**Kick-off: wedge robot for the 3 kg sumo class**

A hobby robotics shop wants an autonomous wedge robot that it can sell as a kit or assembled. Its buyers are school clubs and university teams. They build with hand tools, write their own programs and repair between bouts. Plan for 300 robots a year.

**Class rules**
- The robot fits a 200 mm square gauge and weighs at most 3,000 g.
- The ring is 1,540 mm across and 50 mm high, with a white border 50 mm wide.

**Performance**
- Free speed of at least 0.85 m/s.
- A push of at least 12 N against a 3 kg opponent.
- Opponents seen at 700 mm, ahead and on both flanks.
- If the front runs out over the rim, the robot must back onto the ring without catching.
- Five bouts of three minutes on one charge.

**Loads**
- 30 N from an opponent, anywhere on the outside.
- A side hit of 100 g.
- A fall off the ring, taken as 720 N upward under one side's wheels.

**What it must work with**
- The clubs' programs run on an Arduino Nano: two rows of 15 pins, 15.24 mm apart.
- Their chargers serve 11.1 V lithium packs with XT30 plugs.
- Their start modules measure 8 x 15 mm and have three pins. A stop signal must cut the motors whatever the program does.

**Use and service**
- Indoors, in dry halls.
- A drive can be changed in ten minutes, with the electronics left in place.

**Cost**
- At most EUR 250 for made and bought parts per robot, and at most EUR 3,000 for one-off tooling.

Layout, materials, processes and suppliers are open. Please come back with a layout, the numbers behind it and an honest list of weak spots.

**Design reasoning**

## What the ring asks of the robot

I measure x back from the blade's edge, y from the middle and z up from the ring.

I plan for 2,450 g, or 24 N. With the centre of mass about 110 mm behind the edge and the axle at 156.5 mm, the wheels carry 110 / 156.5 = 0.7 of that. At a friction of 0.8 the grip is 24 x 0.7 x 0.8 = about 13.5 N. The 12 N push therefore depends on weight at least as much as on motors.

Grip also sets the stopping distance. Braking at 13.5 / 2.45 = 5.5 m/s² from 0.99 m/s takes 89 mm. An edge sensor 31 mm behind the blade's edge sees the border 50 mm before the rim, so the nose ends about 70 mm over the edge. At 11.1 V the robot doesn't tip off, but it settles on its underside. Backing up from there is a normal event, and the underside has to be shaped for it. A full pack's 12.6 V gives 1.13 m/s and 115 mm: the nose ends 96 mm over, 14 mm short of the centre of mass, and 12 ms of delay use that up. The motors' top speed has to be capped before release.

## Choices that weight, width and tooling decide

| Question | Chosen | Rejected | Why it loses |
|---|---|---|---|
| Drives | Two gearmotors, two wheels on each | Four gearmotors | Motors 400 g, brackets 100 g and wheels with hubs 60 g more: about 3,010 g |
| Skin material | Steel, 1.5 mm | Aluminium, 1.5 mm | Saves about 430 g, but grip falls to about 11 N |
| Skin process | Laser and bend | Injection moulding | A mould this size breaks the tooling limit |
| Wheel support | The gearbox's own bush | Outboard bearing | The hub ends at y 98.4, and the gauge at 100 |
| Backing over the rim | Skids beside the sensors | Bare nose | The sensor screws stand 3.5 mm below the nose and would catch |

## Two drives across 200 mm

Each side is a chain outward from the middle:

- 6 mm of free space
- gearmotor with its end cap, 59 mm
- bracket, 6 mm
- hub with two 10.2 mm wheels, ending at 98.4 mm

The wheels are bought, 41 mm across, with half-inch hexagon bores.

A 12 N push needs 6 x 0.0205 = 0.123 N m a side. The gearmotor gives 0.15 N m rated and 0.5 N m stalled. Its 500 rpm at 12 V becomes 462 rpm at 11.1 V, or 0.99 m/s. The 19:1 spur reducer is inside the bought unit.

The shaft sits 7 mm off the gearbox's centre. I turn the gearbox so that its centre lies 3.5 mm behind the axle and 6.1 mm above it. Its front is then at x 141.5, and it lifts out past the deck's edge at 139. Straight above the axle it would reach 138 and foul the deck. The gearbox dips into a window of the base and stops just above the underside.

The bracket is 6 mm plate, so an M3 thread in its edge keeps 1.5 mm on each side. In the fall, 720 N acts 17.5 mm outside the plate's middle. Over the 23 mm between floor and deck this makes 720 x 17.5 / 23 = about 550 N of thrust. The deck takes it and struts one bracket against the other. I estimate 235 MPa at the bracket's seat against a yield of 355, still to be tested.

The shaft is the weak link. Where its flat begins, the lever is 13.5 mm: 720 x 13.5 / 18.9 mm³ = about 515 MPa. A soft shaft would bend. The gearmotors are therefore ordered with shafts of quenched and tempered 42CrMo4, which yields at about 900 MPa, 1.7 times this stress; that may raise their price.

## An edge in front, a smooth belly behind

The blade lies at 21 degrees with its bevel flat on the ring. It is hardened and held by three screws, so a worn one is quickly replaced. Its ground edge can cut pupils' hands, so a push-on cover comes in the box, and another with each spare blade: 200 mm of plastic edge profile with a steel clamp inside, for 1 to 2 mm sheet. It is 12 mm deep. The base begins 13 mm up the blade and the screw heads lie behind that, so the cover stays on while the robot is carried or the blade changed. The bevel takes 3.9 mm of its depth, so its grip is to be tested. It comes off for a bout, and the model shows the robot that way.

The base's underside is 8 mm up, and every screw head in it is countersunk. The nylon skids have a sole 0.8 mm over the ring. The sensors' nuts and screws hang to 1.7 mm, so they pass the rim with about 0.9 mm to spare. Each skid's ramp runs out inside a slot of the base and leaves no step.

## Skin, tongue and sight

The shell is one sheet: floor, two side walls and rear wall. The front armour is a second sheet, which comes off for the battery. Its tongue guards the controller and is left whole. With 30 N near the tip, a triangular cut-out like the band's would bring it to 30 x 19 / 3.93 mm³ = about 145 MPa. Whole, it is weakest near its root: 30 x 28 / 10.1 mm³ = about 83 MPa. S355 gives a factor of 4.3 there; S235 would give 2.8, and hands can pull harder than an opponent pushes.

Five infrared switches with an 800 mm reach look out through windows, three ahead and one on each flank. The outer front pair is turned 15 degrees outward.

| Piece | Material | Process |
|---|---|---|
| Base plate | S235, 2.5 mm | Laser, countersink, tap, one bend, powder coat |
| Shell, front armour | S355, 1.5 mm | Laser, tap (armour), three bends each, powder coat |
| Deck | S235, 2 mm | Laser, countersink, powder coat |
| Motor brackets | S355, 6 mm | Laser, drill, tap, powder coat |
| Blade | Stainless 420 | Laser, countersink, harden, grind |
| Hubs | 6061-T6 hexagon bar | Saw, turn, cross-drill, tap |
| Skids, battery tray | PA12 | Powder printing |
| Battery pad | Foam | Laser |
| Carrier and driver boards | FR4 | Etched and soldered |

At 300 a year none of these needs a dedicated mould. Bending asks for inside radii of 2.5 mm in the base and 2.25 mm in the skin, and for open corners at the rear wall.

## Power, signals and wires

The 1,500 mAh pack lies low, strapped into a tray under the deck. The boards stand above it on 18 mm standoffs. The carrier holds the Nano, the start module, a 15 A fuse, a 5 V regulator and a 15 V supply for the opponent sensors. Each of the two drivers limits its motor to 5.2 A and has a resettable fuse that holds 2 A. The start module acts directly on both drivers' enable lines.

The wires of the edge and side sensors rise through two bushings in the deck. Battery wire is 1.5 mm² and motor wire 0.75 mm². No cable crosses a moving joint.

## Building it, and opening it again

1. Fit the blade, with its cover on, and the edge sensors and skids to the base.
2. Add the shell, posts and brackets.
3. Fit the deck, already carrying its sensors and standoffs, then the boards.
4. Lower in the gearmotors; add hubs and wheels.
5. Slide in the strapped battery from the front, plug it in and close the armour.

To change a drive, unplug the battery, whose plug overhangs the left motor. Then take off the wheels and hub, undo four screws through the wheel arch, pull the motor's plug and lift the motor out. Deck and boards stay in place.

## Check against the brief

| Target | Verdict |
|---|---|
| 200 mm gauge | Met at nominal size: 199.7 mm wide with coating, 186 mm long; only 0.3 mm is left for tolerances, so every robot has to be gauged |
| 3,000 g | Met: 2,450 g |
| 0.85 m/s | Met: 0.99 m/s at 11.1 V |
| 12 N push | To be tested: 13.5 N of grip estimated; the blade's drag and dust on the tyres can use up the margin |
| Sight at 700 mm | To be tested, dark opponents included: from the lens it is 720 mm on the flanks but 700 + 88 = 788 mm ahead, of 800 rated; if that falls short, the front needs sensors of longer reach |
| Backing over the rim | Clear when straight, once the top speed is capped for a full pack; askew to be tested |
| Five bouts | To be tested: 1.5 Ah / 4.2 A gives 21 minutes with both motors at 2 A |
| 30 N outside | Met by calculation at the tongue, 83 MPa; to be tested at the side wall's rear corner, where about 90 MPa over the arch leaves out the 2.8 mm strip behind the wheel |
| 100 g side hit | Met by calculation for the tray's end wall, 125 x 9.5 / 52.2 mm³ = about 23 MPa against about 48 for printed PA12; boards, motors and their fastenings to be tested |
| 720 N fall | To be tested, the gearbox's bush included: about 515 MPa in the gearmotor shaft, which yields at about 900 |
| Nano, XT30, start module | Met: sockets for all three |
| Stop without the program | Not shown yet: the enable lines cut the motors, but the Nano's D8 shares their signal; a series resistor at D8 must keep a program from overriding it |
| Drive change in ten minutes | Access is there; time to be tested |
| Hand tools | Met: screwdrivers, hex key, nut drivers, circlip pliers, soldering iron |
| Dry halls | Met: outer sheet is powder-coated, the blade stainless |
| EUR 250 and EUR 3,000 | Not costed; quotes have to be added up before release; mould-free processes, bought wheels and gearmotors, and only two drives serve it |

This layout has two weak spots. The wheels hang on the gearbox shaft because the width leaves no room for an outer bearing. The tongue is a guard and not a handle: it is meant for 40 N, which put about 111 MPa on its root and 720 N on the foot's screws, and a jerk while carrying the robot can exceed that load. Hands will grab it all the same, and the robot could drop on a foot. A safe lift by the tongue is therefore missed. At three times the robot's weight, 72 N near the tip would pull on the foot's four screws with 72 x 81.5 / 4.5 = about 1,300 N, because they sit only 4.5 mm behind the floor's front edge. The whole armour has to be worked out for such a jerk, from the foot up; thicker sheet would cost weight.

## Open points

The model that follows doesn't have these yet, and its release waits for them:

- Armour that holds when the robot is jerked up by its tongue, because people can get hurt
- A series resistor at D8, so that no program can override the stop signal
- A cap on the motors' top speed, so that the robot doesn't tip off the ring on a full pack

design.py (build123d, millimetres) builds the pieces and their assembly, and ends with product, the parts list, where each made piece names the folder of its shop programs. Its other words: bodies: what moves as one, the first standing still; joins: how the copies of a body hold; joints: a tree, each at 0 in the pose drawn; flexible: thin and springy; rolls: how it runs on the floor; cables: drawn only; order: each copy with the way it comes from, and how far; show: about six seconds of the product at work; along: threaded on before the wire is fixed; in_place: wound, tied or threaded where it sits; yearly: how many are made in a year; spec: the ratings, loads, sizes and flows of such a product; drives: what moves each axis. Part 1 of 2:

FILE: design.py
"""Gladiator: a two-motor wedge robot for the 3 kg sumo class.

x runs from the blade's edge to the rear, the robot's left side is -y, and the floor is z = 0.
"""
from collections import namedtuple
from functools import cache
from math import cos, radians, sin, tan

from build123d import *


SIDES = (-1, 1)  # left, right
WIDTH = 199.5  # with its powder coat it passes the class's 200 mm gauge
PLATE, SHEET, DECK_T, BRACKET_T = 2.5, 1.5, 2, 6  # base; shell and armour; deck; motor brackets
INSIDE_R = {PLATE: PLATE, SHEET: 1.5 * SHEET}  # of bends, by thickness; the sheet is S355
OUTSIDE_R = {t: r + t for t, r in INSIDE_R.items()}
K_FACTOR = {t: 0.38 if r <= t else 0.43 for t, r in INSIDE_R.items()}
M3, M3_CORE, M3_CLEAR, M3_NUT_H, M3_WASHER = 3, 2.5, 3.4, 2.4, 0.5
M3_SINK, HEAD_INSET, SUNK_LAND = 6.7, 0.2, 0.4  # an ISO 7046 head lies just inside its countersink

# Blade and nose; "up" is measured along the slope from the edge
WEDGE = 21
BLADE_T, BLADE_DEPTH = 1.5, 21.5
BLADE_HOLE_UP, BLADE_HOLES_Y, BLADE_SCREWS_Y = 16.5, (-95, -50, 0, 50, 95), (-95, 0, 95)
BLADE_THREAD, BLADE_HOLE, BLADE_SINK = 2.5, 2.9, 5.5  # seats an ISO 7046 head flush
NOSE_UP, EAR_UP = 13, 32
SPARE_HOLE, SPARE_ROWS_UP, SPARE_PITCH, SPARE_COUNT = 2.5, (23.7, 31.2), 30, 7
EDGE_SCREW_UP, EDGE_SCREW_Y, EDGE_HOLE = 25, 95.7, 2.2

# Skids: backing up, the nose rides on these onto the ring, and the edge sensors pass clear of its rim
SKID_Y, SKID_W, SKID_SOLE_X, SKID_Z, SKID_RAMP = 80.5, 10, (17, 29), 0.8, 17
SKID_KEY_X, SKID_KEY_H, SKID_PLAY = (43, 53), 2.2, 0.25  # the ramp runs out inside a slot of the base, so it has no step
SKID_SCREW_X, SKID_HEAD_Z = 38, 5.3

# Base plate
BASE_Z, BASE_REAR = 8, 180.5
BASE_TOP = BASE_Z + PLATE
WIRE_NOTCH_X, WIRE_NOTCH_Y = 35, 91.8
WHEEL_NOTCH_X = (134, 176)
WHEEL_NOTCH_Y, WHEEL_NOTCH_R = 73, 4
MOTOR_WINDOW_Y, BASE_WINDOW, FLOOR_WINDOW = (4.5, 65.3), 20, 25  # the gearmotors dip into these
REAR_SCREW = (174, 0)

# Shell: floor, side walls and rear wall of one sheet
FLOOR_TOP = BASE_TOP + SHEET
FLOOR_FRONT, FLOOR_FRONT_Y = 40.5, 94  # the edge sensors' wires pass beside it
LEAN, RIM_Z, RIM_Y, SIDE_REAR = 15, 69, 85, 179.5
SEAM = 0.5  # between side wall and armour
ARCH_X, ARCH_Z, ARCH_R = (136.5, 176.7), 43, 10
SIDE_WINDOW_X, SIDE_WINDOW_Z, SIDE_WINDOW_W = 102.3, (23.5, 34.6), (25.5, 21.5)
VENT_X, VENT_W, VENT_PITCH, VENT_COUNT = 154.4, 3.3, 5, 4
VENT_Z, VENT_FIRST, VENT_STEP, VENT_POINT = 50.6, 53.8, 3.5, 1.8
REAR_X, REAR_LEAN, REAR_Z, REAR_Y = 182.3, 4, 68.2, 83.6
REAR_FOOT_Y = 95
REAR_BEND_Y, REAR_RELIEF = 70, 2
REAR_SLOT_FOOT = 30
REAR_MID_SLOT, REAR_MID_TIP = (5, 56.4), 58.5  # half width and shoulder; tip
REAR_SIDE_SLOT = ((12.5, 53), (17.5, 51.3))

# Front armour, sizes on its outer face
FOOT_FRONT, FOOT_BACK, FOOT_Y = 35, 53.5, 99.3
FOOT_TOP = FLOOR_TOP + SHEET
FOOT_SCREWS = [(45, y) for y in (-90, -35, 35, 90)]  # three threads in the foot, which outlast the screw
RAMP, KNEE_Z, KNEE_Y = 50, 47, 90.8
BAND, BAND_L, BAND_Y = 75, 23.5, 85.3
TONGUE, TONGUE_FOLD, TONGUE_L = 10, 26, 36.5  # a guard, not a handle: good for 40 N at its tip
TONGUE_FLARE, TONGUE_ROOT, TONGUE_TIP, TONGUE_R = (24, 9.5), 12.7, 9.7, 5
WINDOW_Z, WINDOW_OVER = 35.7, 0.5  # the windows run through the knee's bend
MID_WINDOW, OUTER_WINDOW, OUTER_WINDOW_SKEW = (14.3, 9.7), (44, 72), 4.8
TOOTH_W, TOOTH_H, TOOTH_PITCH, TOOTH_COUNT, TOOTH_ON_BAND = 13.5, 11.3, 35.5, 5, 8.7  # none in the tongue, which hands will pull

# Wheels and hubs
WHEEL_D, WHEEL_W, TREAD_R = 41, 10.2, 4
AXLE_X, AXLE_Z = 156.5, WHEEL_D / 2
CORE_D, CORE_RIM_D, CORE_BOSS_D, CORE_WEB, CORE_DRAFT, CORE_FILLET = 27.5, 23.3, 17.6, 2.8, 2, 0.7
HEX, HEX_PLAY, END_PLAY = 12.7, 0.15, 0.3  # half-inch hexagon wheel mount
HUB_Y, HUB_END_D, HUB_END_L, HUB_CHAMFER = 72.5, 12, 1.5, 0.3
GROOVE_D, GROOVE_W, RING_T, RING_TURN = 11.5, 1.1, 1, 23  # DIN 471 for 12 mm
HUB_NECK = HUB_END_L + GROOVE_W
HUB_L = 2 * (HUB_NECK + WHEEL_W) + END_PLAY
HUB_BORE = 6  # the gearmotor's 6 mm D-shaft
SET_SCREW, SET_SCREW_L, SET_SCREWS_AT = 4, 3, (6.3, 12.3)  # two on the shaft's flat, tightened from below with thread locker

# Gearmotors and their brackets
MOTOR_Y, MOTOR_OFFSET, MOTOR_CLOCK = 65, 7, 30
GEARBOX_D, GEARBOX_L, CAN_D, MOTOR_L = 37, 23, 34.5, 54
MOTOR_PCD, MOTOR_TAP_L, BOSS_D, BOSS_L = 31, 5, 12, 5.5  # face of a 37 mm gearbox
SHAFT_D, SHAFT_FLAT, SHAFT_L, SHAFT_INSIDE = 5.98, 2.5, 22, 6
MOTOR_CAP_L = 5  # covers the terminals and grips the leads
MOTOR_OHMS = 2.4  # 5 A at 12 V, stalled
MOTOR_X = AXLE_X + MOTOR_OFFSET * sin(radians(MOTOR_CLOCK))
MOTOR_Z = AXLE_Z + MOTOR_OFFSET * cos(radians(MOTOR_CLOCK))
MOTOR_SCREWS = [(MOTOR_X + MOTOR_PCD / 2 * cos(radians(a)), MOTOR_Z + MOTOR_PCD / 2 * sin(radians(a))) for a in (30, 150, 210, 330)]
# A bracket is screwed to the base ahead of the axle and behind it, and its shoulder to the deck, which struts it against the other one.
BRACKET_X, BRACKET_Y, BRACKET_TOP, BRACKET_SHOULDER_X = (126, 178), MOTOR_Y + BRACKET_T / 2, 39, 142
BRACKET_TAB_X, BRACKET_TAB_Z, BRACKET_PLAY = (141, 167.5), 8.3, 0.25  # in a slot of the base, which sets the axle square; play a side, before the coat
BRACKET_SEAT, BRACKET_SEAT_FLARE = 12.4, 2  # open at the top, so that a gearmotor lifts out past the deck
BRACKET_FRONT_SCREW, BRACKET_REAR_SCREW = 131, MOTOR_SCREWS[-1][0]  # the rear thread opens into a motor screw's hole
BRACKET_FRONT_TAP, BRACKET_REAR_TAP, TAP_RUN_OUT = 7.5, 5, 1.5

# Deck
POST_L, STANDOFF_L, POST_AF, STUD_L, STANDOFF_TAP_L = 23, 18, 5, 6, 8  # M3 hexagon spacers; the posts centre the side sensors in their windows
DECK_Z = FLOOR_TOP + POST_L
DECK_TOP = DECK_Z + DECK_T
DECK_X, DECK_Y, DECK_TAIL = (79, 139), 82, (142.5, 36)
POSTS = [(x, s * 78) for s in SIDES for x in (83.5, 122)]
GROMMET_AT = (125, 42)
GROMMET_HOLE, GROMMET_BORE, GROMMET_HEAD, GROMMET_L, GROMMET_BARB = 14.3, 11.1, (16.7, 1.5), 6.4, 0.7  # snap bushing for a 9/16 inch hole

# Sensors
SENSOR_W, SENSOR_L, SENSOR_T, SENSOR_GLAND = 31, 20, 11.5, 1.5
SENSOR_HOLES, SENSOR_HOLE_BACK = 25.4, 3.2
LENS_W, LENS_T, LENS_D, LENS_SPAN = 21, 1, 7, 10
FRONT_SENSOR_X = 88
OUTER_SENSOR_Y, OUTER_SENSOR_TURN = 53, 15
SIDE_SENSOR = (103.5, 80)
EDGE_BOARD, EDGE_BOARD_LEAD, EDGE_WASHER, EDGE_PADS_AT, EDGE_PAD_PITCH = (12.7, 7.6, 1), 3, 0.3, 8.5, 2.54  # QTR-1A

# Battery
BATTERY_X, BATTERY, BATTERY_R, BATTERY_VOLTS = 97, (34, 105, 16), 2, 11.1
BATTERY_LEADS = (7.5, 4.3)  # at its left end: behind its middle, over its underside
PAD = (30, 100, 1.5)
TRAY_FLOOR, TRAY_WALL, TRAY_H, TRAY_PLAY = 3, 3, 14, 0.4  # the pack is strapped into its tray on the bench
TRAY_LUG, TRAY_SCREWS = (14, 14, 4), [(BATTERY_X - 26, s * 45) for s in SIDES]
TRAY_HORN_W, TRAY_HORN_GAP, TRAY_NOTCH = 40, 0.5, 7  # the deck keeps the horn down; the leads leave by the notch
BATTERY_Z = FLOOR_TOP + TRAY_FLOOR + PAD[2]
STRAP_Y, STRAP_W, STRAP_T, STRAP_GROOVE = 30, 12, 1, (13, 1.2)
PLUG_V, PLUG_BODY, PLUG_NOSE, PLUG_POLES = -9.5, (10.2, 9, 5.2), (8.6, 5, 3.6), 5  # XT30, under the carrier's rear edge
INLET_L, INLET_PINS_AT, INLET_HOLE, INLET_EARS, INLET_EARS_AT = 15, 13.1, 1.9, 11, 3.1  # XT30PW-M, from its mouth

# Boards; places on a board are measured from its middle
BOARD_T, BOARD_R, BOARD_HOLE, PIN_PITCH = 1.6, 2, 3.2, 2.54
BOARD_Z = DECK_TOP + STANDOFF_L
BOARD_TOP = BOARD_Z + BOARD_T
CARRIER_X, CARRIER, CARRIER_HOLES = 114.5, (55, 70), (48, 62)  # a 9 mm nut driver passes the terminals
DRIVER_X, DRIVER_Y, DRIVER = 114, 61.75, (52, 32)
DRIVER_HOLES_U, DRIVER_HOLES_V = (-15, 21), 11.25
NANO_U, NANO, NANO_ROWS, NANO_PINS = -3, (17.8, 43.2, 1.6), 15.24, 15  # Arduino Nano pin-out
SOCKET_H, HEADER_H, PIN, PIN_HOLE, PIN_L, PIN_REACH = 8.5, 2.5, 0.64, 1, 3.2, 6
Terminal = namedtuple("Terminal", "poles pitch depth height hole")
SENSOR_TERMINAL, POWER_TERMINAL = Terminal(8, 3.5, 7, 8.5, 1.2), Terminal(2, 5.08, 7.6, 10, 1.3)
MOUTH_AT = 0.35  # of a terminal's height
SENSOR_TERMINAL_AT, DRIVER_TERMINAL_AT, OUTLET_TERMINAL_AT = (-5.2, 31.2), (14.1, 31), (22.5, 3.5)
PORT_SOCKET_AT, BUS_SOCKET_AT, PORT_PINS = (8.5, -20.5), (-6, -25), 4
START_SOCKET_AT, START_PINS, START_MODULE = (8.5, 19), 3, (15, 8, 1.2)
SIGNAL_PLUG_AT, SIGNAL_PLUG, SIGNAL_PLUG_H, SIGNAL_PITCH, SIGNAL_HOLE = (-19.5, 19), (4.5, 13.9, 6), 7.5, 2, 0.75  # JST PH
DRIVER_POWER_PADS, WIRE_HOLE = [(-2.5, -13.3), (-2.5, 13.3)], 1.6  # its leads are soldered in on the bench
MOTOR_SOCKET, MOTOR_PLUG, MOTOR_PLUG_NOSE = (9.6, 9.9, 4.4), (6.8, 7, 4), (6, 7, 3)  # Micro-Fit 3.0
MOTOR_POLES, MOTOR_PINS_AT, MOTOR_PEG, MOTOR_PEG_AT = 3, 8.9, 3, 4.6  # from its mouth
LATCH_W, LATCH_T, LATCH_AT, LATCH_BARB = 3, 0.8, 3, 0.6
DRIVER_SIGNAL_U, DRIVER_SIGNALS = -22.5, ("GND", "B", "AMPS", "PWM", "A", "RUN")
SIGNAL_PINS = len(DRIVER_SIGNALS)
CONTACT_GRIP = 0.02


def row(count, pitch):
    """Evenly spaced places about 0."""
    return [(i - (count - 1) / 2) * pitch for i in range(count)]


def mirrored(half):
    """A closed outline from its half on +y."""
    return half + [(x, -y) for x, y in reversed(half) if y]


def nearest(items, points):
    """The corner or edge nearest to each point."""
    return [items.sort_by_distance(p)[0] for p in points]


def from_below(x, y, z):
    return Location((x, y, z), (180, 0, 0))


UP, DOWN = (Align.CENTER, Align.CENTER, Align.MIN), (Align.CENTER, Align.CENTER, Align.MAX)


# ---------------------------------------------------------------- sheet metal

# The middle line of a bend in the flat; its flange lies on the left of start to end, and a positive angle folds it up.
Bend = namedtuple("Bend", "start end angle")


def allowance(angle, t):
    return radians(abs(angle)) * (INSIDE_R[t] + K_FACTOR[t] * t)


def setback(angle, radius):
    return radius * tan(radians(abs(angle)) / 2)


def deduction(angle, t, radius):
    """What the flat is shorter than two legs that are measured to their corner on the face of that radius."""
    return 2 * setback(angle, radius) - allowance(angle, t)


def fold(flat, t, bends):
    """The flat pattern, t thick above z = 0, folded along its bends; these are listed from the fixed panel outward."""
    frames, zones = [], []
    for bend in bends:
        along, width = Vector(bend.end) - Vector(bend.start), allowance(bend.angle, t)
        frames.append(Location(Plane((Vector(bend.start) + Vector(bend.end)) / 2, x_dir=(-along.Y, along.X, 0), z_dir=(0, 0, 1))))
        zones.append(frames[-1] * Face.make_rect(width, along.length))
    panels = flat.cut(*zones).faces()
    places, solids = {}, []
    for bend, frame, zone in zip(bends, frames, zones):
        width = allowance(bend.angle, t)
        axis = (-width / 2, 0, OUTSIDE_R[t] if bend.angle > 0 else -INSIDE_R[t])
        turned = lambda f: Pos(axis) * Rot(0, -bend.angle * f, 0) * Pos(axis).inverse() * Pos(-width * f, 0, 0)
        strips = [frame.inverse() * strip for strip in (flat & zone).faces()]
        middle = strips[0].center().Y
        parent, child = (min(range(len(panels)), key=lambda i: panels[i].distance_to((frame * Pos(way * width, middle)).position)) for way in (-1, 1))
        start = places.setdefault(parent, Location()) * frame
        places[child] = start * turned(1) * frame.inverse()
        for strip in strips:
            sections = []
            for f in (i / 6 for i in range(7)):
                x = width * (f - 0.5)
                across = Edge.make_line((x * (1 - 1e-6), -WIDTH), (x * (1 - 1e-6), WIDTH))
                y0, y1 = sorted(v.Y for v in strip.intersect(across).vertices())
                sections.append(turned(f) * Wire.make_polygon([(x, y0, 0), (x, y1, 0), (x, y1, t), (x, y0, t)]))
            if abs(strip.area - width * strip.bounding_box().size.Y) < 1e-4:
                solids.append(start * Solid.revolve(Face(sections[0]), abs(bend.angle), Axis(axis, (0, -bend.angle, 0))))
            else:
                solids.append(start * Solid.make_loft(sections))
    solids += [places[i] * Solid.extrude(panel, (0, 0, t)) for i, panel in enumerate(panels)]
    return solids[0].fuse(*solids[1:], tol=1e-4).clean()


# ---------------------------------------------------------------- base plate and blade

BLADE_PLANE = Plane((0, 0, 0), x_dir=(cos(radians(WEDGE)), 0, sin(radians(WEDGE))), z_dir=(-sin(radians(WEDGE)), 0, cos(radians(WEDGE))))
NOSE_PLANE = BLADE_PLANE.offset(-BLADE_T)
NOSE_CORNER_UP = (BASE_TOP - NOSE_PLANE.origin.Z) / sin(radians(WEDGE))
NOSE_CORNER_X = NOSE_PLANE.from_local_coords((NOSE_CORNER_UP, 0)).X
NOSE_BEND_X = NOSE_CORNER_X + setback(WEDGE, OUTSIDE_R[PLATE]) - allowance(WEDGE, PLATE) / 2
BASE_BENDS = [Bend((NOSE_BEND_X, -WIRE_NOTCH_Y), (NOSE_BEND_X, WIRE_NOTCH_Y), -WEDGE)]
# Holes in the nose, square to it: places, diameter, tapped or not
NOSE_HOLES = [
    ([(BLADE_HOLE_UP, y) for y in BLADE_HOLES_Y], BLADE_THREAD, True),
    ([(up, y) for up in SPARE_ROWS_UP for y in row(SPARE_COUNT, SPARE_PITCH)], SPARE_HOLE, False),
    ([(EDGE_SCREW_UP, s * EDGE_SCREW_Y) for s in SIDES], EDGE_HOLE, False),
]
BRACKET_HOLES = [(x, s * BRACKET_Y) for s in SIDES for x in (BRACKET_FRONT_SCREW, BRACKET_REAR_SCREW)]
FLOOR_SCREWS = [*POSTS, *BRACKET_HOLES, REAR_SCREW]
SKID_SCREWS = [(SKID_SCREW_X, s * SKID_Y) for s in SIDES]
# No head or tip stands out under the base, where it would catch the ring's rim
BASE_SUNK_HOLES, BASE_TAPPED_HOLES = FOOT_SCREWS + FLOOR_SCREWS, SKID_SCREWS + TRAY_SCREWS


def cut_floor_openings(window):
    """What base and shell floor share: screw holes, the motors' windows and the brackets' slots"""
    with BuildSketch(mode=Mode.PRIVATE) as openings:
        with Locations(*BASE_SUNK_HOLES):
            Circle(M3_CLEAR / 2)
        with Locations((MOTOR_X, 0)), GridLocations(0, sum(MOTOR_WINDOW_Y), 1, 2):
            Rectangle(window, MOTOR_WINDOW_Y[1] - MOTOR_WINDOW_Y[0])
        with Locations(*[(sum(BRACKET_TAB_X) / 2, s * BRACKET_Y) for s in SIDES]):
            Rectangle(BRACKET_TAB_X[1] - BRACKET_TAB_X[0] + 2 * BRACKET_PLAY, BRACKET_T + 2 * BRACKET_PLAY)
    return openings.sketch


def base_flat():
    nose = lambda up: NOSE_CORNER_X + deduction(WEDGE, PLATE, OUTSIDE_R[PLATE]) - (NOSE_CORNER_UP - up)
    half, (notch0, notch1) = WIDTH / 2, WHEEL_NOTCH_X
    with BuildSketch() as flat:
        Polygon(*reversed(mirrored([
            (nose(NOSE_UP), half), (nose(EAR_UP), half), (nose(EAR_UP), WIRE_NOTCH_Y), (WIRE_NOTCH_X, WIRE_NOTCH_Y), (WIRE_NOTCH_X, half),
            (notch0, half), (notch0, WHEEL_NOTCH_Y), (notch1, WHEEL_NOTCH_Y), (notch1, half), (BASE_REAR, half)])), align=None)
        fillet(nearest(flat.vertices(), [(BASE_REAR, s * half) for s in SIDES]), 1.5)
        fillet(nearest(flat.vertices(), [(x, s * WHEEL_NOTCH_Y) for s in SIDES for x in WHEEL_NOTCH_X]), WHEEL_NOTCH_R)
        add(cut_floor_openings(BASE_WINDOW), mode=Mode.SUBTRACT)
        with Locations(*[(sum(SKID_KEY_X) / 2, s * SKID_Y) for s in SIDES]):
            Rectangle(SKID_KEY_X[1] - SKID_KEY_X[0] + 2 * SKID_PLAY, SKID_W + 2 * SKID_PLAY, mode=Mode.SUBTRACT)
    return flat.sketch


def make_base_plate():
    """Built at its height over the floor."""
    bent = Pos(0, 0, BASE_Z) * fold(base_flat(), PLATE, BASE_BENDS)
    with BuildPart() as base:
        add(bent)
        with BuildSketch(NOSE_PLANE):
            for places, d, _ in NOSE_HOLES:
                with Locations(*places):
                    Circle(d / 2)
        extrude(amount=-1.5 * PLATE, mode=Mode.SUBTRACT)
        with Locations(*[from_below(x, y, BASE_Z) for x, y in BASE_SUNK_HOLES]):
            CounterSinkHole(M3_CLEAR / 2, M3_SINK / 2, counter_sink_angle=90)
        with Locations(*[(x, y, BASE_TOP) for x, y in BASE_TAPPED_HOLES]):
            Hole(M3 / 2)
    return base.part


def make_skid():
    """Built at its height over the floor; its back lies on the nose and the base."""
    (toe, heel), (key, tail) = SKID_SOLE_X, SKID_KEY_X
    under_nose = NOSE_PLANE.offset(-PLATE).origin
    crest = (under_nose.X + (BASE_Z - under_nose.Z) / tan(radians(WEDGE)), BASE_Z)
    with BuildPart() as skid:
        with BuildSketch(Plane.XZ) as profile:
            Polygon((toe, SKID_Z), (heel, SKID_Z), (tail, SKID_Z + (tail - heel) * tan(radians(SKID_RAMP))), (tail, BASE_Z + SKID_KEY_H), (key, BASE_Z + SKID_KEY_H),
                    (key, BASE_Z), crest, (toe, BASE_Z - (crest[0] - toe) * tan(radians(WEDGE))), align=None)
            fillet(nearest(profile.vertices(), [crest, (heel, SKID_Z)]), 2 * PLATE)
        extrude(amount=SKID_W / 2, both=True)
        with Locations(from_below(SKID_SCREW_X, 0, SKID_HEAD_Z)):
            CounterSinkHole(M3_CLEAR / 2, M3_SINK / 2, counter_sink_angle=90)
    return skid.part


def make_blade():
    """The edge lies on y, the top face on z = 0; the bevel lies flat on the floor."""
    with BuildPart() as blade:
        with BuildSketch(Plane.XZ):
            Polygon((0, 0), (BLADE_T / tan(radians(WEDGE)), -BLADE_T), (BLADE_DEPTH, -BLADE_T), (BLADE_DEPTH, 0), align=None)
        extrude(amount=WIDTH / 2, both=True)
        with Locations(*[(BLADE_HOLE_UP, y) for y in BLADE_HOLES_Y]):
            CounterSinkHole(BLADE_HOLE / 2, BLADE_SINK / 2, counter_sink_angle=90)
    return blade.part


# ---------------------------------------------------------------- front armour

RAMP_L = (KNEE_Z - FOOT_TOP) / sin(radians(RAMP))
KNEE_X = FOOT_BACK + RAMP_L * cos(radians(RAMP))
# Where each panel's corner falls in the flat
RAMP_0 = FOOT_BACK - deduction(RAMP, SHEET, INSIDE_R[SHEET])
BAND_0 = RAMP_0 + RAMP_L - deduction(BAND - RAMP, SHEET, INSIDE_R[SHEET])
TONGUE_0 = BAND_0 + TONGUE_FOLD - deduction(BAND - TONGUE, SHEET, OUTSIDE_R[SHEET])
ARMOUR_BENDS = [
    Bend((x, FOOT_Y), (x, -FOOT_Y), angle) for x, angle in (
        ((FOOT_BACK + RAMP_0) / 2, RAMP), ((RAMP_0 + RAMP_L + BAND_0) / 2, BAND - RAMP), ((BAND_0 + TONGUE_FOLD + TONGUE_0) / 2, TONGUE - BAND))]


def armour_flat():
    foot_end = ARMOUR_BENDS[0].start[0] + allowance(RAMP, SHEET) / 2
    knee = [ARMOUR_BENDS[1].start[0] + s * allowance(BAND - RAMP, SHEET) / 2 for s in (-1, 1)]
    rim, tip = BAND_0 + BAND_L, TONGUE_0 + TONGUE_L
    flare_y, flare_l = TONGUE_FLARE
    sill, lintel = RAMP_0 + (WINDOW_Z - FOOT_TOP) / sin(radians(RAMP)), BAND_0 + WINDOW_OVER
    with BuildSketch() as flat:
        with BuildLine():
            Polyline((FOOT_FRONT, 0), (FOOT_FRONT, FOOT_Y), (foot_end, FOOT_Y), (knee[0], KNEE_Y), (knee[1], KNEE_Y), (rim, BAND_Y), (rim, flare_y))
            TangentArc((rim, flare_y), (rim + flare_l, TONGUE_ROOT), tangent=(0, -1))
            Polyline((rim + flare_l, TONGUE_ROOT), (tip, TONGUE_TIP), (tip, 0))
            mirror(about=Plane.XZ)
        make_face()
        fillet(nearest(flat.vertices(), [(tip, s * TONGUE_TIP) for s in SIDES]), TONGUE_R)
        Polygon((sill, -MID_WINDOW[0]), (lintel, -MID_WINDOW[1]), (lintel, MID_WINDOW[1]), (sill, MID_WINDOW[0]), align=None, mode=Mode.SUBTRACT)
        for s in SIDES:
            y0, y1 = sorted(s * y for y in OUTER_WINDOW)
            skew = s * OUTER_WINDOW_SKEW
            Polygon((sill, y0), (lintel, y0 - skew), (lintel, y1 - skew), (sill, y1), align=None, mode=Mode.SUBTRACT)
        with Locations(*[(BAND_0 + TOOTH_ON_BAND, y) for y in row(TOOTH_COUNT, TOOTH_PITCH)]):
            Polygon((0, -TOOTH_W / 2), (TOOTH_H, 0), (0, TOOTH_W / 2), align=None, mode=Mode.SUBTRACT)
    return flat.sketch


def make_front_armour():
    """The foot's underside lies on z = 0."""
    bent = fold(armour_flat(), SHEET, ARMOUR_BENDS)
    with BuildPart() as armour:
        add(bent)
        with Locations(*FOOT_SCREWS):
            Cylinder(M3 / 2, 2 * SHEET, mode=Mode.SUBTRACT)
    return armour.part


# ---------------------------------------------------------------- shell

SIDE_FOLD, REAR_FOLD = 90 + LEAN, 90 - REAR_LEAN
SIDE_Y = RIM_Y + (RIM_Z - BASE_TOP) * tan(radians(LEAN))
SIDE_BEND_Y = SIDE_Y - deduction(SIDE_FOLD, SHEET, OUTSIDE_R[SHEET]) / 2
REAR_BEND_X = REAR_X - deduction(REAR_FOLD, SHEET, OUTSIDE_R[SHEET]) / 2
SIDE_FOOT_Z = BASE_TOP + setback(SIDE_FOLD, OUTSIDE_R[SHEET]) * cos(radians(LEAN))  # where the wall leaves its bend


def behind_ramp(z):
    return FOOT_BACK + (z - FOOT_TOP) / tan(radians(RAMP)) + (SHEET + SEAM) / sin(radians(RAMP))


def behind_band(z):
    return KNEE_X + (z - KNEE_Z) / tan(radians(BAND)) + (SHEET + SEAM) / sin(radians(BAND))


SIDE_FRONT = behind_ramp(SIDE_FOOT_Z)
SHELL_BENDS = [
    Bend((SIDE_REAR, -SIDE_BEND_Y), (SIDE_FRONT, -SIDE_BEND_Y), SIDE_FOLD),
    Bend((SIDE_FRONT, SIDE_BEND_Y), (SIDE_REAR, SIDE_BEND_Y), SIDE_FOLD),
    Bend((REAR_BEND_X, REAR_BEND_Y), (REAR_BEND_X, -REAR_BEND_Y), REAR_FOLD),
]


def shell_flat():
    side = lambda x, z: (x, SIDE_Y - deduction(SIDE_FOLD, SHEET, OUTSIDE_R[SHEET]) + (z - BASE_TOP) / cos(radians(LEAN)))
    rear = lambda y, z: (REAR_X - deduction(REAR_FOLD, SHEET, OUTSIDE_R[SHEET]) + (z - BASE_TOP) / cos(radians(REAR_LEAN)), y)
    knee_z = KNEE_Z - (SHEET + SEAM) * cos(radians((RAMP + BAND) / 2)) / cos(radians((BAND - RAMP) / 2))
    rear_foot = REAR_BEND_X + allowance(REAR_FOLD, SHEET) / 2
    relief_x, relief_y = rear_foot - allowance(REAR_FOLD, SHEET) - 0.5, REAR_BEND_Y + REAR_RELIEF
    arch_top = side(0, ARCH_Z)[1]
    with BuildSketch() as flat:
        Polygon(*reversed([
            (FLOOR_FRONT, 0), (FLOOR_FRONT, FLOOR_FRONT_Y), (SIDE_FRONT, FLOOR_FRONT_Y),
            side(SIDE_FRONT, SIDE_FOOT_Z), side(behind_ramp(knee_z), knee_z), side(behind_band(RIM_Z), RIM_Z), side(SIDE_REAR, RIM_Z),
            (SIDE_REAR, relief_y), (relief_x, relief_y), (relief_x, REAR_BEND_Y),
            (rear_foot, REAR_BEND_Y), (rear_foot, REAR_FOOT_Y), rear(REAR_Y, REAR_Z), rear(0, REAR_Z)]), align=None)
        # wheel notch and arch
        Polygon((ARCH_X[0], WHEEL_NOTCH_Y), (ARCH_X[1], WHEEL_NOTCH_Y), (ARCH_X[1], arch_top), (ARCH_X[0], arch_top), align=None, mode=Mode.SUBTRACT)
        fillet(nearest(flat.vertices(), [(x, arch_top) for x in ARCH_X]), ARCH_R)
        fillet(nearest(flat.vertices(), [(x, WHEEL_NOTCH_Y) for x in ARCH_X]), WHEEL_NOTCH_R)
        fillet(nearest(flat.vertices(), [side(SIDE_REAR, RIM_Z), rear(REAR_Y, REAR_Z)]), 1)
        # sensor window and stepped vents
        (z0, z1), (w0, w1) = SIDE_WINDOW_Z, SIDE_WINDOW_W
        Polygon(*[side(SIDE_WINDOW_X + w / 2, z) for w, z in ((-w0, z0), (w0, z0), (w1, z1), (-w1, z1))], align=None, mode=Mode.SUBTRACT)
        for i in range(VENT_COUNT):
            x, top = VENT_X + i * VENT_PITCH, VENT_FIRST + i * VENT_STEP
            Polygon(side(x, VENT_Z), side(x + VENT_W, VENT_Z), side(x + VENT_W, top + VENT_POINT), side(x, top), align=None, mode=Mode.SUBTRACT)
        # pointed slots of the rear wall
        inner, outer = REAR_SIDE_SLOT
        Polygon(rear(inner[0], REAR_SLOT_FOOT), rear(*inner), rear(*outer), rear(outer[0], REAR_SLOT_FOOT), align=None, mode=Mode.SUBTRACT)
        Polygon(rear(0, REAR_SLOT_FOOT), rear(0, REAR_MID_TIP), rear(*REAR_MID_SLOT), rear(REAR_MID_SLOT[0], REAR_SLOT_FOOT), align=None, mode=Mode.SUBTRACT)
        mirror(about=Plane.XZ)
        add(cut_floor_openings(FLOOR_WINDOW), mode=Mode.SUBTRACT)
        with Locations(*TRAY_SCREWS):
            Circle(M3_CLEAR / 2, mode=Mode.SUBTRACT)
    return flat.sketch


def make_shell():
    """The floor's underside lies on z = 0."""
    bent = fold(shell_flat(), SHEET, SHELL_BENDS)
    with BuildPart() as shell:
        add(bent)
    return shell.part


# ---------------------------------------------------------------- wheels

def make_wheel_core():
    half = WHEEL_W / 2
    recess = (half - CORE_WEB / 2) * tan(radians(CORE_DRAFT))
    with BuildPart() as core:
        with BuildSketch(Plane.XZ) as section:
            Polygon((0, 0), (CORE_D / 2, 0), (CORE_D / 2, half), (CORE_RIM_D / 2, half), (CORE_RIM_D / 2 - recess, CORE_WEB / 2),
                    (CORE_BOSS_D / 2 + recess, CORE_WEB / 2), (CORE_BOSS_D / 2, half), (0, half), align=None)
            fillet(nearest(section.vertices(), [(CORE_RIM_D / 2, CORE_WEB / 2), (CORE_BOSS_D / 2, CORE_WEB / 2)]), CORE_FILLET)
        revolve(axis=Axis.Z)
        with BuildSketch():
            RegularPolygon((HEX + HEX_PLAY) / 2, 6, major_radius=False)
        extrude(amount=half, taper=-0.5, mode=Mode.SUBTRACT)
        mirror(about=Plane.XY)
    return core.part


def make_tread():
    with BuildPart() as tread:
        with BuildSketch(Plane.XZ) as section:
            with Locations(((WHEEL_D + CORE_D) / 4, 0)):
                Rectangle((WHEEL_D - CORE_D) / 2, WHEEL_W)
            fillet(section.vertices().group_by(Axis.X)[-1], TREAD_R)
        revolve(axis=Axis.Z)
    return tread.part


HUB_CORNER_D = HEX / cos(radians(30))
HUB_LEAD_IN = 0.9


def hub_profile():
    """(radius, z) of one end, from the face to the hexagon's corners."""
    end, groove, corner = HUB_END_D / 2, GROOVE_D / 2, HUB_CORNER_D / 2
    return [(end - HUB_CHAMFER, 0), (end, HUB_CHAMFER), (end, HUB_END_L), (groove, HUB_END_L), (groove, HUB_NECK),
            (corner - HUB_LEAD_IN, HUB_NECK), (corner + 0.1, HUB_NECK + HUB_LEAD_IN + 0.1)]


def make_hub():
    """Along z from the motor's end; the set screws come from +y."""
    end = [(HUB_BORE / 2, HUB_CHAMFER), (HUB_BORE / 2 + HUB_CHAMFER, 0), *hub_profile()]
    with BuildPart() as hub:
        with BuildSketch():
            RegularPolygon(HEX / 2, 6, major_radius=False)
        extrude(amount=HUB_L)
        with BuildSketch(Plane.XZ):
            Polygon(*end, *[(r, HUB_L - z) for r, z in reversed(end)], align=None)
        revolve(axis=Axis.Z, mode=Mode.INTERSECT)
        with BuildSketch(Plane.XZ):
            with Locations(*[(0, at) for at in SET_SCREWS_AT]):
                Circle(SET_SCREW / 2)
        extrude(amount=-HEX, mode=Mode.SUBTRACT)
    return hub.part


# ---------------------------------------------------------------- motor brackets

# Threads in a bracket's edges: place in the flat, way in along its y, depth
BRACKET_THREADS = [((BRACKET_FRONT_SCREW, FLOOR_TOP), 1, BRACKET_FRONT_TAP), ((BRACKET_FRONT_SCREW, DECK_Z), -1, BRACKET_FRONT_TAP),
                   ((BRACKET_REAR_SCREW, FLOOR_TOP), 1, BRACKET_REAR_TAP)]


def bracket_flat():
    (front, rear), (tab0, tab1), seat = BRACKET_X, BRACKET_TAB_X, [AXLE_X + s * BRACKET_SEAT / 2 for s in (-1, 1)]
    mouth = [(seat[1] + BRACKET_SEAT_FLARE, BRACKET_TOP), (seat[0], BRACKET_TOP)]
    with BuildSketch() as flat:
        Polygon((front, FLOOR_TOP), (tab0, FLOOR_TOP), (tab0, BRACKET_TAB_Z), (tab1, BRACKET_TAB_Z), (tab1, FLOOR_TOP), (rear, FLOOR_TOP),
                (rear, BRACKET_TOP), (BRACKET_SHOULDER_X, BRACKET_TOP), (BRACKET_SHOULDER_X, DECK_Z), (front, DECK_Z), align=None)
        fillet(nearest(flat.vertices(), [(rear, BRACKET_TOP), (BRACKET_SHOULDER_X, BRACKET_TOP)]), 3)
        fillet(nearest(flat.vertices(), [(tab0, BRACKET_TAB_Z), (tab1, BRACKET_TAB_Z), (front, FLOOR_TOP), (front, DECK_Z), (rear, FLOOR_TOP)]), 1)
        with Locations((AXLE_X, AXLE_Z)):
            Circle(BRACKET_SEAT / 2, mode=Mode.SUBTRACT)
        Polygon((seat[0], AXLE_Z), (seat[1], AXLE_Z), *mouth, align=None, mode=Mode.SUBTRACT)
        fillet(nearest(flat.vertices(), mouth), 1.5)
    return flat.sketch


def make_motor_bracket():
    """One plate for both sides; it lies flat, and its y is the height over the floor."""
    flat = bracket_flat()
    with BuildPart() as bracket:
        extrude(flat, BRACKET_T, dir=(0, 0, 1))
        with Locations(*MOTOR_SCREWS):
            Hole(M3_CLEAR / 2)
        for (x, y), way, depth in BRACKET_THREADS:
            with Locations(Plane((x, y, BRACKET_T / 2), z_dir=(0, way, 0))):
                Cylinder(M3 / 2, depth, align=UP, mode=Mode.SUBTRACT)
                Cylinder(M3_CORE / 2, depth + TAP_RUN_OUT, align=UP, mode=Mode.SUBTRACT)
    return bracket.part


# ---------------------------------------------------------------- deck, battery tray and pad

def facing(x, y, z, heading):
    """The place of a sensor whose face looks along the heading, in degrees from +x."""
    return Location((x, y, z), (0, 0, heading))


FRONT_SENSORS = [facing(FRONT_SENSOR_X, s * OUTER_SENSOR_Y, DECK_TOP, 180 - s * OUTER_SENSOR_TURN) for s in (-1, 0, 1)]
SIDE_SENSORS = [facing(SIDE_SENSOR[0], s * SIDE_SENSOR[1], DECK_Z - SENSOR_T, s * 90) for s in SIDES]
SENSOR_FIXING = [(-SENSOR_HOLE_BACK, y) for y in row(2, SENSOR_HOLES)]
FRONT_SENSOR_HOLES, SIDE_SENSOR_HOLES = (
    [tuple((place * Pos(hole)).position)[:2] for place in places for hole in SENSOR_FIXING] for places in (FRONT_SENSORS, SIDE_SENSORS))
CARRIER_FIXING = [(u, v) for u in row(2, CARRIER_HOLES[0]) for v in row(2, CARRIER_HOLES[1])]
DRIVER_FIXING = [(u, s * DRIVER_HOLES_V) for u in DRIVER_HOLES_U for s in SIDES]
# Each driver stands on three standoffs: a front sensor lies under its fourth hole.
STANDOFFS = [(CARRIER_X + u, v) for u, v in CARRIER_FIXING] + [
    (DRIVER_X + u, s * DRIVER_Y + v) for s in SIDES for u, v in DRIVER_FIXING if u > 0 or s * v > 0]
DECK_SUNK_HOLES = STANDOFFS + FRONT_SENSOR_HOLES  # no head or tip stands out over the battery
SHOULDER_SCREWS = [(BRACKET_FRONT_SCREW, s * BRACKET_Y) for s in SIDES]  # countersunk, so that they take the brackets' thrust without play
GROMMETS = [(GROMMET_AT[0], s * GROMMET_AT[1]) for s in SIDES]


def deck_flat():
    (front, rear), (tail_x, tail_y) = DECK_X, DECK_TAIL
    corner = DRIVER_Y + DRIVER_HOLES_V + 4.5  # cut back to clear the tyre
    with BuildSketch() as flat:
        Polygon(*reversed(mirrored([(front, DECK_Y), (rear - 2 * (DECK_Y - corner), DECK_Y), (rear - 2, corner),
                                    (rear, corner - 3), (rear, tail_y + tail_x - rear), (tail_x, tail_y)])), align=None)
        fillet(nearest(flat.vertices(), [(front, s * DECK_Y) for s in SIDES]), 3)
        with Locations(*POSTS, *SIDE_SENSOR_HOLES, *DECK_SUNK_HOLES, *SHOULDER_SCREWS):
            Circle(M3_CLEAR / 2, mode=Mode.SUBTRACT)
        with Locations(*GROMMETS):
            Circle(GROMMET_HOLE / 2, mode=Mode.SUBTRACT)
    return flat.sketch


def make_deck():
    flat = deck_flat()
    with BuildPart() as deck:
        extrude(flat, DECK_T, dir=(0, 0, 1))
        with Locations(*[from_below(x, y, 0) for x, y in DECK_SUNK_HOLES], *[Pos(x, y, DECK_T) for x, y in SHOULDER_SCREWS]):
            CounterSinkHole(M3_CLEAR / 2, M3_SINK / 2, counter_sink_angle=90)
    return deck.part


def make_battery_tray():
    """Walls stop the pack on all four sides; the straps pass through gaps in them and grooves under the floor."""
    length, width = (size + 2 * TRAY_PLAY for size in BATTERY[:2])
    screws = [(x - BATTERY_X, y) for x, y in TRAY_SCREWS]
    with BuildPart() as tray:
        with BuildSketch():
            RectangleRounded(length + 2 * TRAY_WALL, width + 2 * TRAY_WALL, TRAY_WALL)
        extrude(amount=TRAY_H)
        with BuildSketch():
            with Locations(*screws):
                RectangleRounded(*TRAY_LUG[:2], TRAY_WALL)
        extrude(amount=TRAY_LUG[2])
        with BuildSketch(Plane.YZ.offset(length / 2)) as horn:
            Rectangle(TRAY_HORN_W, POST_L - TRAY_HORN_GAP, align=(Align.CENTER, Align.MIN))
            fillet(horn.vertices().group_by(Axis.Y)[-1], TRAY_WALL)
        extrude(amount=TRAY_WALL)
        with BuildSketch(Plane.XY.offset(TRAY_FLOOR)):
            RectangleRounded(length, width, 1)
        extrude(amount=POST_L, mode=Mode.SUBTRACT)
        with GridLocations(0, 2 * STRAP_Y, 1, 2):
            Box(length, *STRAP_GROOVE, align=UP, mode=Mode.SUBTRACT)
            with GridLocations(BATTERY[0] + 2 * TRAY_WALL, 0, 2, 1):
                Box(2 * TRAY_WALL, STRAP_GROOVE[0], TRAY_H, align=UP, mode=Mode.SUBTRACT)
        with BuildSketch(Plane.XZ):
            with Locations((BATTERY_LEADS[0], TRAY_FLOOR + PAD[2] + BATTERY_LEADS[1] - TRAY_NOTCH / 2)):
                RectangleRounded(TRAY_NOTCH, TRAY_H, 2, align=(Align.CENTER, Align.MIN))
        extrude(amount=width, mode=Mode.SUBTRACT)
        with Locations(*screws):
            Hole(M3_CLEAR / 2)
    return tray.part


def pad_flat():
    with BuildSketch() as flat:
        RectangleRounded(PAD[0], PAD[1], 3)
    return flat.sketch


def make_battery_pad():
    flat = pad_flat()
    with BuildPart() as pad:
        extrude(flat, PAD[2])
    return pad.part


# ---------------------------------------------------------------- boards

# Places of the plug-in parts on the carrier; pins lie along a part's own x, and a terminal's mouths face its -y.
def on_carrier(u, v, turn):
    return Location((u, v, BOARD_T), (0, 0, turn))


SENSOR_TERMINALS = [on_carrier(SENSOR_TERMINAL_AT[0], s * SENSOR_TERMINAL_AT[1], 90 + 90 * s) for s in SIDES]
POWER_TERMINALS = [*[on_carrier(DRIVER_TERMINAL_AT[0], s * DRIVER_TERMINAL_AT[1], 90 + 90 * s) for s in SIDES], on_carrier(*OUTLET_TERMINAL_AT, 90)]
NANO_SOCKETS = [on_carrier(NANO_U + u, 0, 90) for u in row(2, NANO_ROWS)]
PORT_SOCKETS, START_SOCKET = [on_carrier(*PORT_SOCKET_AT, 90), on_carrier(*BUS_SOCKET_AT, 0)], on_carrier(*START_SOCKET_AT, 90)
SIGNAL_SOCKETS = [on_carrier(SIGNAL_PLUG_AT[0], s * SIGNAL_PLUG_AT[1], 90) for s in SIDES]
DRIVER_SIGNAL_PADS = [(DRIVER_SIGNAL_U, v) for v in row(SIGNAL_PINS, PIN_PITCH)]
# The battery's and the motors' sockets open to the rear, along their own y, where a hand reaches in over the motors.
INLET = Location(Plane((CARRIER[0] / 2, PLUG_V, 0), x_dir=(0, 1, 0), z_dir=(0, 0, -1)))
MOTOR_OUTLET = Location((DRIVER[0] / 2, 0, BOARD_T), (0, 0, -90))


def pins(place, count, pitch):
    return [tuple((place * Pos(x, 0)).position)[:2] for x in row(count, pitch)]


INLET_PADS, INLET_EAR_PADS = pins(INLET * Pos(0, -INLET_PINS_AT), 2, PLUG_POLES), pins(INLET * Pos(0, -INLET_EARS_AT), 2, INLET_EARS)
DRIVER_MOTOR_PADS, DRIVER_PEG = pins(MOTOR_OUTLET * Pos(0, -MOTOR_PINS_AT), 2, MOTOR_POLES), (DRIVER[0] / 2 - MOTOR_PEG_AT, 0)


def bare_board(size, holes):
    with BuildPart() as board:
        with BuildSketch():
            RectangleRounded(*size, BOARD_R)
            for places, d in holes:
                with Locations(*places):
                    Circle(d / 2, mode=Mode.SUBTRACT)
        extrude(amount=BOARD_T)
    return board.part


def make_carrier_board():
    return bare_board(CARRIER, [
        (CARRIER_FIXING, BOARD_HOLE),
        *[(pins(place, SENSOR_TERMINAL.poles, SENSOR_TERMINAL.pitch), SENSOR_TERMINAL.hole) for place in SENSOR_TERMINALS],
        *[(pins(place, POWER_TERMINAL.poles, POWER_TERMINAL.pitch), POWER_TERMINAL.hole) for place in POWER_TERMINALS],
        *[(pins(place, NANO_PINS, PIN_PITCH), PIN_HOLE) for place in NANO_SOCKETS],
        *[(pins(place, PORT_PINS, PIN_PITCH), PIN_HOLE) for place in PORT_SOCKETS],
        (pins(START_SOCKET, START_PINS, PIN_PITCH) + INLET_EAR_PADS, PIN_HOLE), (INLET_PADS, INLET_HOLE),
        *[(pins(place, SIGNAL_PINS, SIGNAL_PITCH), SIGNAL_HOLE) for place in SIGNAL_SOCKETS]])


def make_driver_board():
    return bare_board(DRIVER, [(DRIVER_FIXING, BOARD_HOLE), (DRIVER_POWER_PADS, WIRE_HOLE), (DRIVER_SIGNAL_PADS + DRIVER_MOTOR_PADS, PIN_HOLE),
                               ([DRIVER_PEG], MOTOR_PEG)])


# ---------------------------------------------------------------- bought parts

PAN_HEADS, SUNK_HEADS = {2: (4, 1.6), 3: (5.6, 2.4)}, {2.5: 4.7, 3: 5.5}  # ISO 7045, ISO 7046
NUTS, LOCK_NUT_H = {2: (4, 1.6), 3: (5.5, M3_NUT_H)}, 4  # ISO 4032, ISO 10511
WASHERS = {2: (5, EDGE_HOLE, EDGE_WASHER), 3: (7, 3.2, M3_WASHER)}  # ISO 7089


def cross_recess(d, top):
    with BuildPart(mode=Mode.PRIVATE) as recess:
        for plane in (Plane.XZ, Plane.YZ):
            with BuildSketch(plane):
                Polygon((-0.15 * d, top - 0.5 * d), (0.15 * d, top - 0.5 * d), (0.5 * d, top), (-0.5 * d, top), align=None)
            extrude(amount=0.11 * d, both=True)
    return recess.part


def shank(d, length):
    return [(0, -length), (0.38 * d, -length), (d / 2, 0.12 * d - length)]


@cache
def make_pan_screw(d, length):
    head, height = PAN_HEADS[d]
    recess = cross_recess(d, height)
    with BuildPart() as screw:
        with BuildSketch(Plane.XZ) as section:
            Polygon(*shank(d, length), (d / 2, 0), (head / 2, 0), (head / 2, height), (0, height), align=None)
            fillet(nearest(section.vertices(), [(head / 2, height)]), 0.5 * height)
        revolve(axis=Axis.Z)
        add(recess, mode=Mode.SUBTRACT)
    return screw.part


@cache
def make_sunk_screw(d, length):
    head = SUNK_HEADS[d]
    recess = cross_recess(d, 0)
    with BuildPart() as screw:
        with BuildSketch(Plane.XZ):
            Polygon(*shank(d, length), (d / 2, (d - head) / 2 - SUNK_LAND), (head / 2, -SUNK_LAND), (head / 2, 0), (0, 0), align=None)
        revolve(axis=Axis.Z)
        add(recess, mode=Mode.SUBTRACT)
    return screw.part


@cache
def make_nut(d):
    flats, height = NUTS[d]
    with BuildPart() as nut:
        with BuildSketch():
            RegularPolygon(flats / 2, 6, major_radius=False)
        extrude(amount=height)
        with BuildSketch(Plane.XZ):
            r, c = flats / 2, 0.11 * d
            Polygon((d / 2, 0), (r, 0), (1.17 * r, c), (1.17 * r, height - c), (r, height), (d / 2, height), align=None)
        revolve(axis=Axis.Z, mode=Mode.INTERSECT)
    return nut.part


def make_lock_nut():
    """ISO 10511 M3."""
    plain = make_nut(M3)
    with BuildPart() as nut:
        add(plain)
        with Locations((0, 0, M3_NUT_H)):
            Cone(2.6, 2.2, LOCK_NUT_H - M3_NUT_H, align=UP)
        Hole(M3 / 2)
    return nut.part


def make_grommet():
    """A snap bushing with four barbed fingers; its head rests on z = 0."""
    bore, shank, foot = GROMMET_BORE / 2, GROMMET_HOLE / 2 - 0.2, GROMMET_HEAD[1] - GROMMET_L
    with BuildPart() as grommet:
        with BuildSketch(Plane.XZ) as section:
            Polygon((bore, foot), (shank - 0.3, foot), (shank + GROMMET_BARB, -DECK_T - 0.3), (shank, -DECK_T - 0.3), (shank, 0),
                    (GROMMET_HEAD[0] / 2, 0), (GROMMET_HEAD[0] / 2, GROMMET_HEAD[1]), (bore, GROMMET_HEAD[1]), align=None)
            fillet(section.vertices().group_by(Axis.Y)[-1], 1)
        revolve(axis=Axis.Z)
        with PolarLocations(GROMMET_HOLE / 2, 4, start_angle=45):
            Box(4, 2, GROMMET_L, align=DOWN, mode=Mode.SUBTRACT)
    return grommet.part


def make_washer(d):
    outside, bore, thick = WASHERS[d]
    with BuildPart() as washer:
        Cylinder(outside / 2, thick, align=UP)
        Hole(bore / 2)
    return washer.part


def make_set_screw():
    with BuildPart() as screw:
        with BuildSketch(Plane.XZ):
            Polygon(*shank(SET_SCREW, SET_SCREW_L), (SET_SCREW / 2, 0), (0, 0), align=None)
        revolve(axis=Axis.Z)
        with BuildSketch():
            RegularPolygon(1, 6, major_radius=False)
        extrude(amount=-1.2, mode=Mode.SUBTRACT)
    return screw.part


def make_retaining_ring():
    """DIN 471, 12 x 1; its gap lies on +y."""
    with BuildPart() as ring:
        with BuildSketch():
            with Locations((0, -0.3)):
                Circle(GROOVE_D / 2 + 1.5)
            with PolarLocations(GROOVE_D / 2 + 1.4, 2, start_angle=66, angular_range=96):
                Circle(1.9)
                Circle(0.85, mode=Mode.SUBTRACT)
            Circle(GROOVE_D / 2, mode=Mode.SUBTRACT)
            Rectangle(2.2, GROOVE_D, align=(Align.CENTER, Align.MIN), mode=Mode.SUBTRACT)
        extrude(amount=RING_T)
    return ring.part


def make_post():
    with BuildPart() as post:
        with BuildSketch():
            RegularPolygon(POST_AF / 2, 6, major_radius=False, rotation=30)
        extrude(amount=POST_L)
        Hole(M3 / 2)
    return post.part

def make_standoff():
    with BuildPart() as standoff:
        with BuildSketch():
            RegularPolygon(POST_AF / 2, 6, major_radius=False, rotation=30)
        extrude(amount=STANDOFF_L)
        with Locations((0, 0, STANDOFF_L)):
            Cylinder(M3 / 2, STUD_L, align=UP)
        chamfer(standoff.edges().sort_by(Axis.Z)[-1], 0.35)
        Cylinder(M3 / 2, STANDOFF_TAP_L, align=UP, mode=Mode.SUBTRACT)
    return standoff.part


MOTOR_TAPS = [(MOTOR_OFFSET + MOTOR_PCD / 2 * cos(radians(a)), MOTOR_PCD / 2 * sin(radians(a))) for a in range(30, 360, 60)]


def make_gearmotor():
    """The output lies on z, the face on z = 0, the gearbox's middle toward +x."""
    with BuildPart() as motor:
        with Locations((MOTOR_OFFSET, 0)):
            Cylinder(GEARBOX_D / 2, GEARBOX_L, align=DOWN)
            Cylinder(CAN_D / 2, MOTOR_L, align=DOWN)
        with Locations((MOTOR_OFFSET, 0, -MOTOR_L)):
            Cylinder(CAN_D / 2 - 0.5, MOTOR_CAP_L, align=DOWN)
        fillet(motor.edges().sort_by(Axis.Z)[0], 1)
        Cylinder(BOSS_D / 2, BOSS_L, align=UP)
        with Locations((0, 0, -SHAFT_INSIDE)):
            Cylinder(SHAFT_D / 2 + 0.02, SHAFT_L, align=UP, mode=Mode.SUBTRACT)
        with Locations(*MOTOR_TAPS):
            Cylinder(M3 / 2, MOTOR_TAP_L, align=DOWN, mode=Mode.SUBTRACT)
    return motor.part


def make_gearmotor_shaft():
    """Its flat looks toward +y."""
    with BuildPart() as shaft:
        with Locations((0, 0, 0.05 - SHAFT_INSIDE)):
            Cylinder(SHAFT_D / 2, SHAFT_L + SHAFT_INSIDE, align=UP)
        chamfer(shaft.edges().sort_by(Axis.Z)[-1], 0.4)
        with Locations((0, SHAFT_FLAT, BOSS_L + 1.5)):
            Box(SHAFT_D, SHAFT_D, SHAFT_L, align=(Align.CENTER, Align.MIN, Align.MIN), mode=Mode.SUBTRACT)
    return shaft.part


def make_opponent_sensor():
    """It lies on z = 0 and looks along +x from x = 0."""
    with BuildPart() as sensor:
        Box(SENSOR_L, SENSOR_W, SENSOR_T, align=(Align.MAX, Align.CENTER, Align.MIN))
        fillet(sensor.edges().filter_by(Axis.Z), 1)
        Box(LENS_T, LENS_W, SENSOR_T, align=(Align.MAX, Align.CENTER, Align.MIN), mode=Mode.SUBTRACT)
        with Locations(*SENSOR_FIXING):
            Hole(BOARD_HOLE / 2)
        with BuildSketch(Plane.YZ.offset(-SENSOR_L)):
            with Locations((0, SENSOR_T / 2)):
                Circle(2.2)
        extrude(amount=-SENSOR_GLAND)
    return sensor.part


def make_sensor_lens():
    with BuildPart() as lens:
        Box(LENS_T, LENS_W, SENSOR_T, align=(Align.MAX, Align.CENTER, Align.MIN))
        with BuildSketch(Plane.YZ):
            with Locations((0, SENSOR_T / 2)), GridLocations(LENS_SPAN, 0, 2, 1):
                Circle(LENS_D / 2)
        extrude(amount=-0.3, mode=Mode.SUBTRACT)
    return lens.part


def make_edge_sensor():
    """Its hole lies on z and its back on z = 0; the reflectance sensor looks down."""
    length, width, thick = EDGE_BOARD
    with BuildPart() as sensor:
        with Locations((length / 2 - EDGE_BOARD_LEAD, 0)):
            Box(length, width, thick, align=DOWN)
        Hole(EDGE_HOLE / 2)
        with Locations((5.2, 0, -thick)):
            Box(2.7, 3.4, 1.7, align=DOWN)
    return sensor.part


def make_battery():
    with BuildPart() as battery:
        Box(*BATTERY, align=UP)
        fillet(battery.edges(), BATTERY_R)
    return battery.part


def make_battery_strap():
    """A loop round the battery and its tray's floor, from the roof of the groove on z = 0."""
    with BuildPart() as strap:
        with BuildSketch(Plane.XZ) as loop:
            Rectangle(BATTERY[0], BATTERY_Z + BATTERY[2] - FLOOR_TOP - STRAP_GROOVE[1], align=(Align.CENTER, Align.MIN))
            fillet(loop.vertices().group_by(Axis.Y)[-1], BATTERY_R)
            inside = loop.face()
            offset(amount=STRAP_T)
            add(inside, mode=Mode.SUBTRACT)
        extrude(amount=STRAP_W / 2, both=True)
    return strap.part


def plug_section(size):
    """XT30 outline: two corners are cut off on +x, the minus pole's side, so that it goes in one way only."""
    with BuildSketch(mode=Mode.PRIVATE) as section:
        with Locations((0, PLUG_BODY[2] / 2)):
            Rectangle(size[0], size[2])
        chamfer(section.vertices().group_by(Axis.X)[-1], size[2] / 4)
    return section.sketch


def make_battery_plug():
    body, nose = Plane.XZ * plug_section(PLUG_BODY), Plane.XZ * plug_section(PLUG_NOSE)
    with BuildPart() as plug:
        extrude(body, PLUG_BODY[1], dir=(0, 1, 0))
        extrude(nose, PLUG_NOSE[1], dir=(0, -1, 0))
    return plug.part


def make_battery_socket():
    """It lies on its board at z = 0, soldered by two contacts and two ears."""
    body, nose = Plane.XZ * plug_section(PLUG_BODY), Plane.XZ * plug_section([size - CONTACT_GRIP for size in PLUG_NOSE])
    with BuildPart() as socket:
        extrude(body, INLET_L, dir=(0, -1, 0))
        with Locations((0, -INLET_EARS_AT)):
            Box(INLET_EARS + 2, 2.5, 1.5, align=UP)
            with GridLocations(INLET_EARS, 0, 2, 1):
                Cylinder(PIN_HOLE / 2 - 0.1, PIN_L, align=DOWN)
        with Locations((0, -INLET_PINS_AT)), GridLocations(PLUG_POLES, 0, 2, 1):
            Cylinder(INLET_HOLE / 2 - 0.1, PIN_L, align=DOWN)
        extrude(nose, PLUG_NOSE[1], dir=(0, -1, 0), mode=Mode.SUBTRACT)
    return socket.part


def motor_plug_nose(play):
    """Two corners are cut off, so that the plug goes in one way only."""
    width, _, height = MOTOR_PLUG_NOSE
    with BuildSketch(mode=Mode.PRIVATE) as section:
        with Locations((0, MOTOR_SOCKET[2] / 2)):
            Rectangle(width + play, height + play)
        chamfer(section.vertices().group_by(Axis.X)[-1], height / 4)
    return Plane.XZ * section.sketch


def make_motor_socket():
    """It lies on its board at z = 0, with its mouth on y = 0 and the latch's ramp on top."""
    nose, top = motor_plug_nose(0.1), MOTOR_SOCKET[2]
    with BuildPart() as socket:
        Box(*MOTOR_SOCKET, align=(Align.CENTER, Align.MAX, Align.MIN))
        extrude(nose, MOTOR_PLUG_NOSE[1], dir=(0, -1, 0), mode=Mode.SUBTRACT)
        with BuildSketch(Plane.YZ):
            Polygon((-LATCH_AT, top), (-1, top), (-LATCH_AT, top + LATCH_BARB), align=None)
        extrude(amount=LATCH_W / 4, both=True)
        with Locations((0, -MOTOR_PINS_AT)), GridLocations(MOTOR_POLES, 0, 2, 1):
            Box(PIN, PIN, PIN_L, align=DOWN)
        with Locations((0, -MOTOR_PEG_AT)):
            Cylinder(MOTOR_PEG / 2 - 0.05, PIN_L, align=DOWN)
    return socket.part


def make_motor_plug():
    nose, (width, length, height) = motor_plug_nose(0), MOTOR_PLUG
    top, hook = MOTOR_SOCKET[2] + 0.05, -LATCH_AT - 0.05
    arm = top + LATCH_BARB
    with BuildPart() as plug:
        with Locations((0, 0, MOTOR_SOCKET[2] / 2)):
            Box(width, length, height, align=(Align.CENTER, Align.MIN, Align.CENTER))
        extrude(nose, MOTOR_PLUG_NOSE[1], dir=(0, -1, 0))
        with BuildSketch(Plane.YZ):
            Polygon((hook, top), (hook, arm), (length - 2, arm), (length - 2, height), (length, height), (length, arm + LATCH_T),
                    (hook - 2, arm + LATCH_T), (hook - 2, arm), (hook - 0.5, top), align=None)
        extrude(amount=LATCH_W / 2, both=True)
    return plug.part
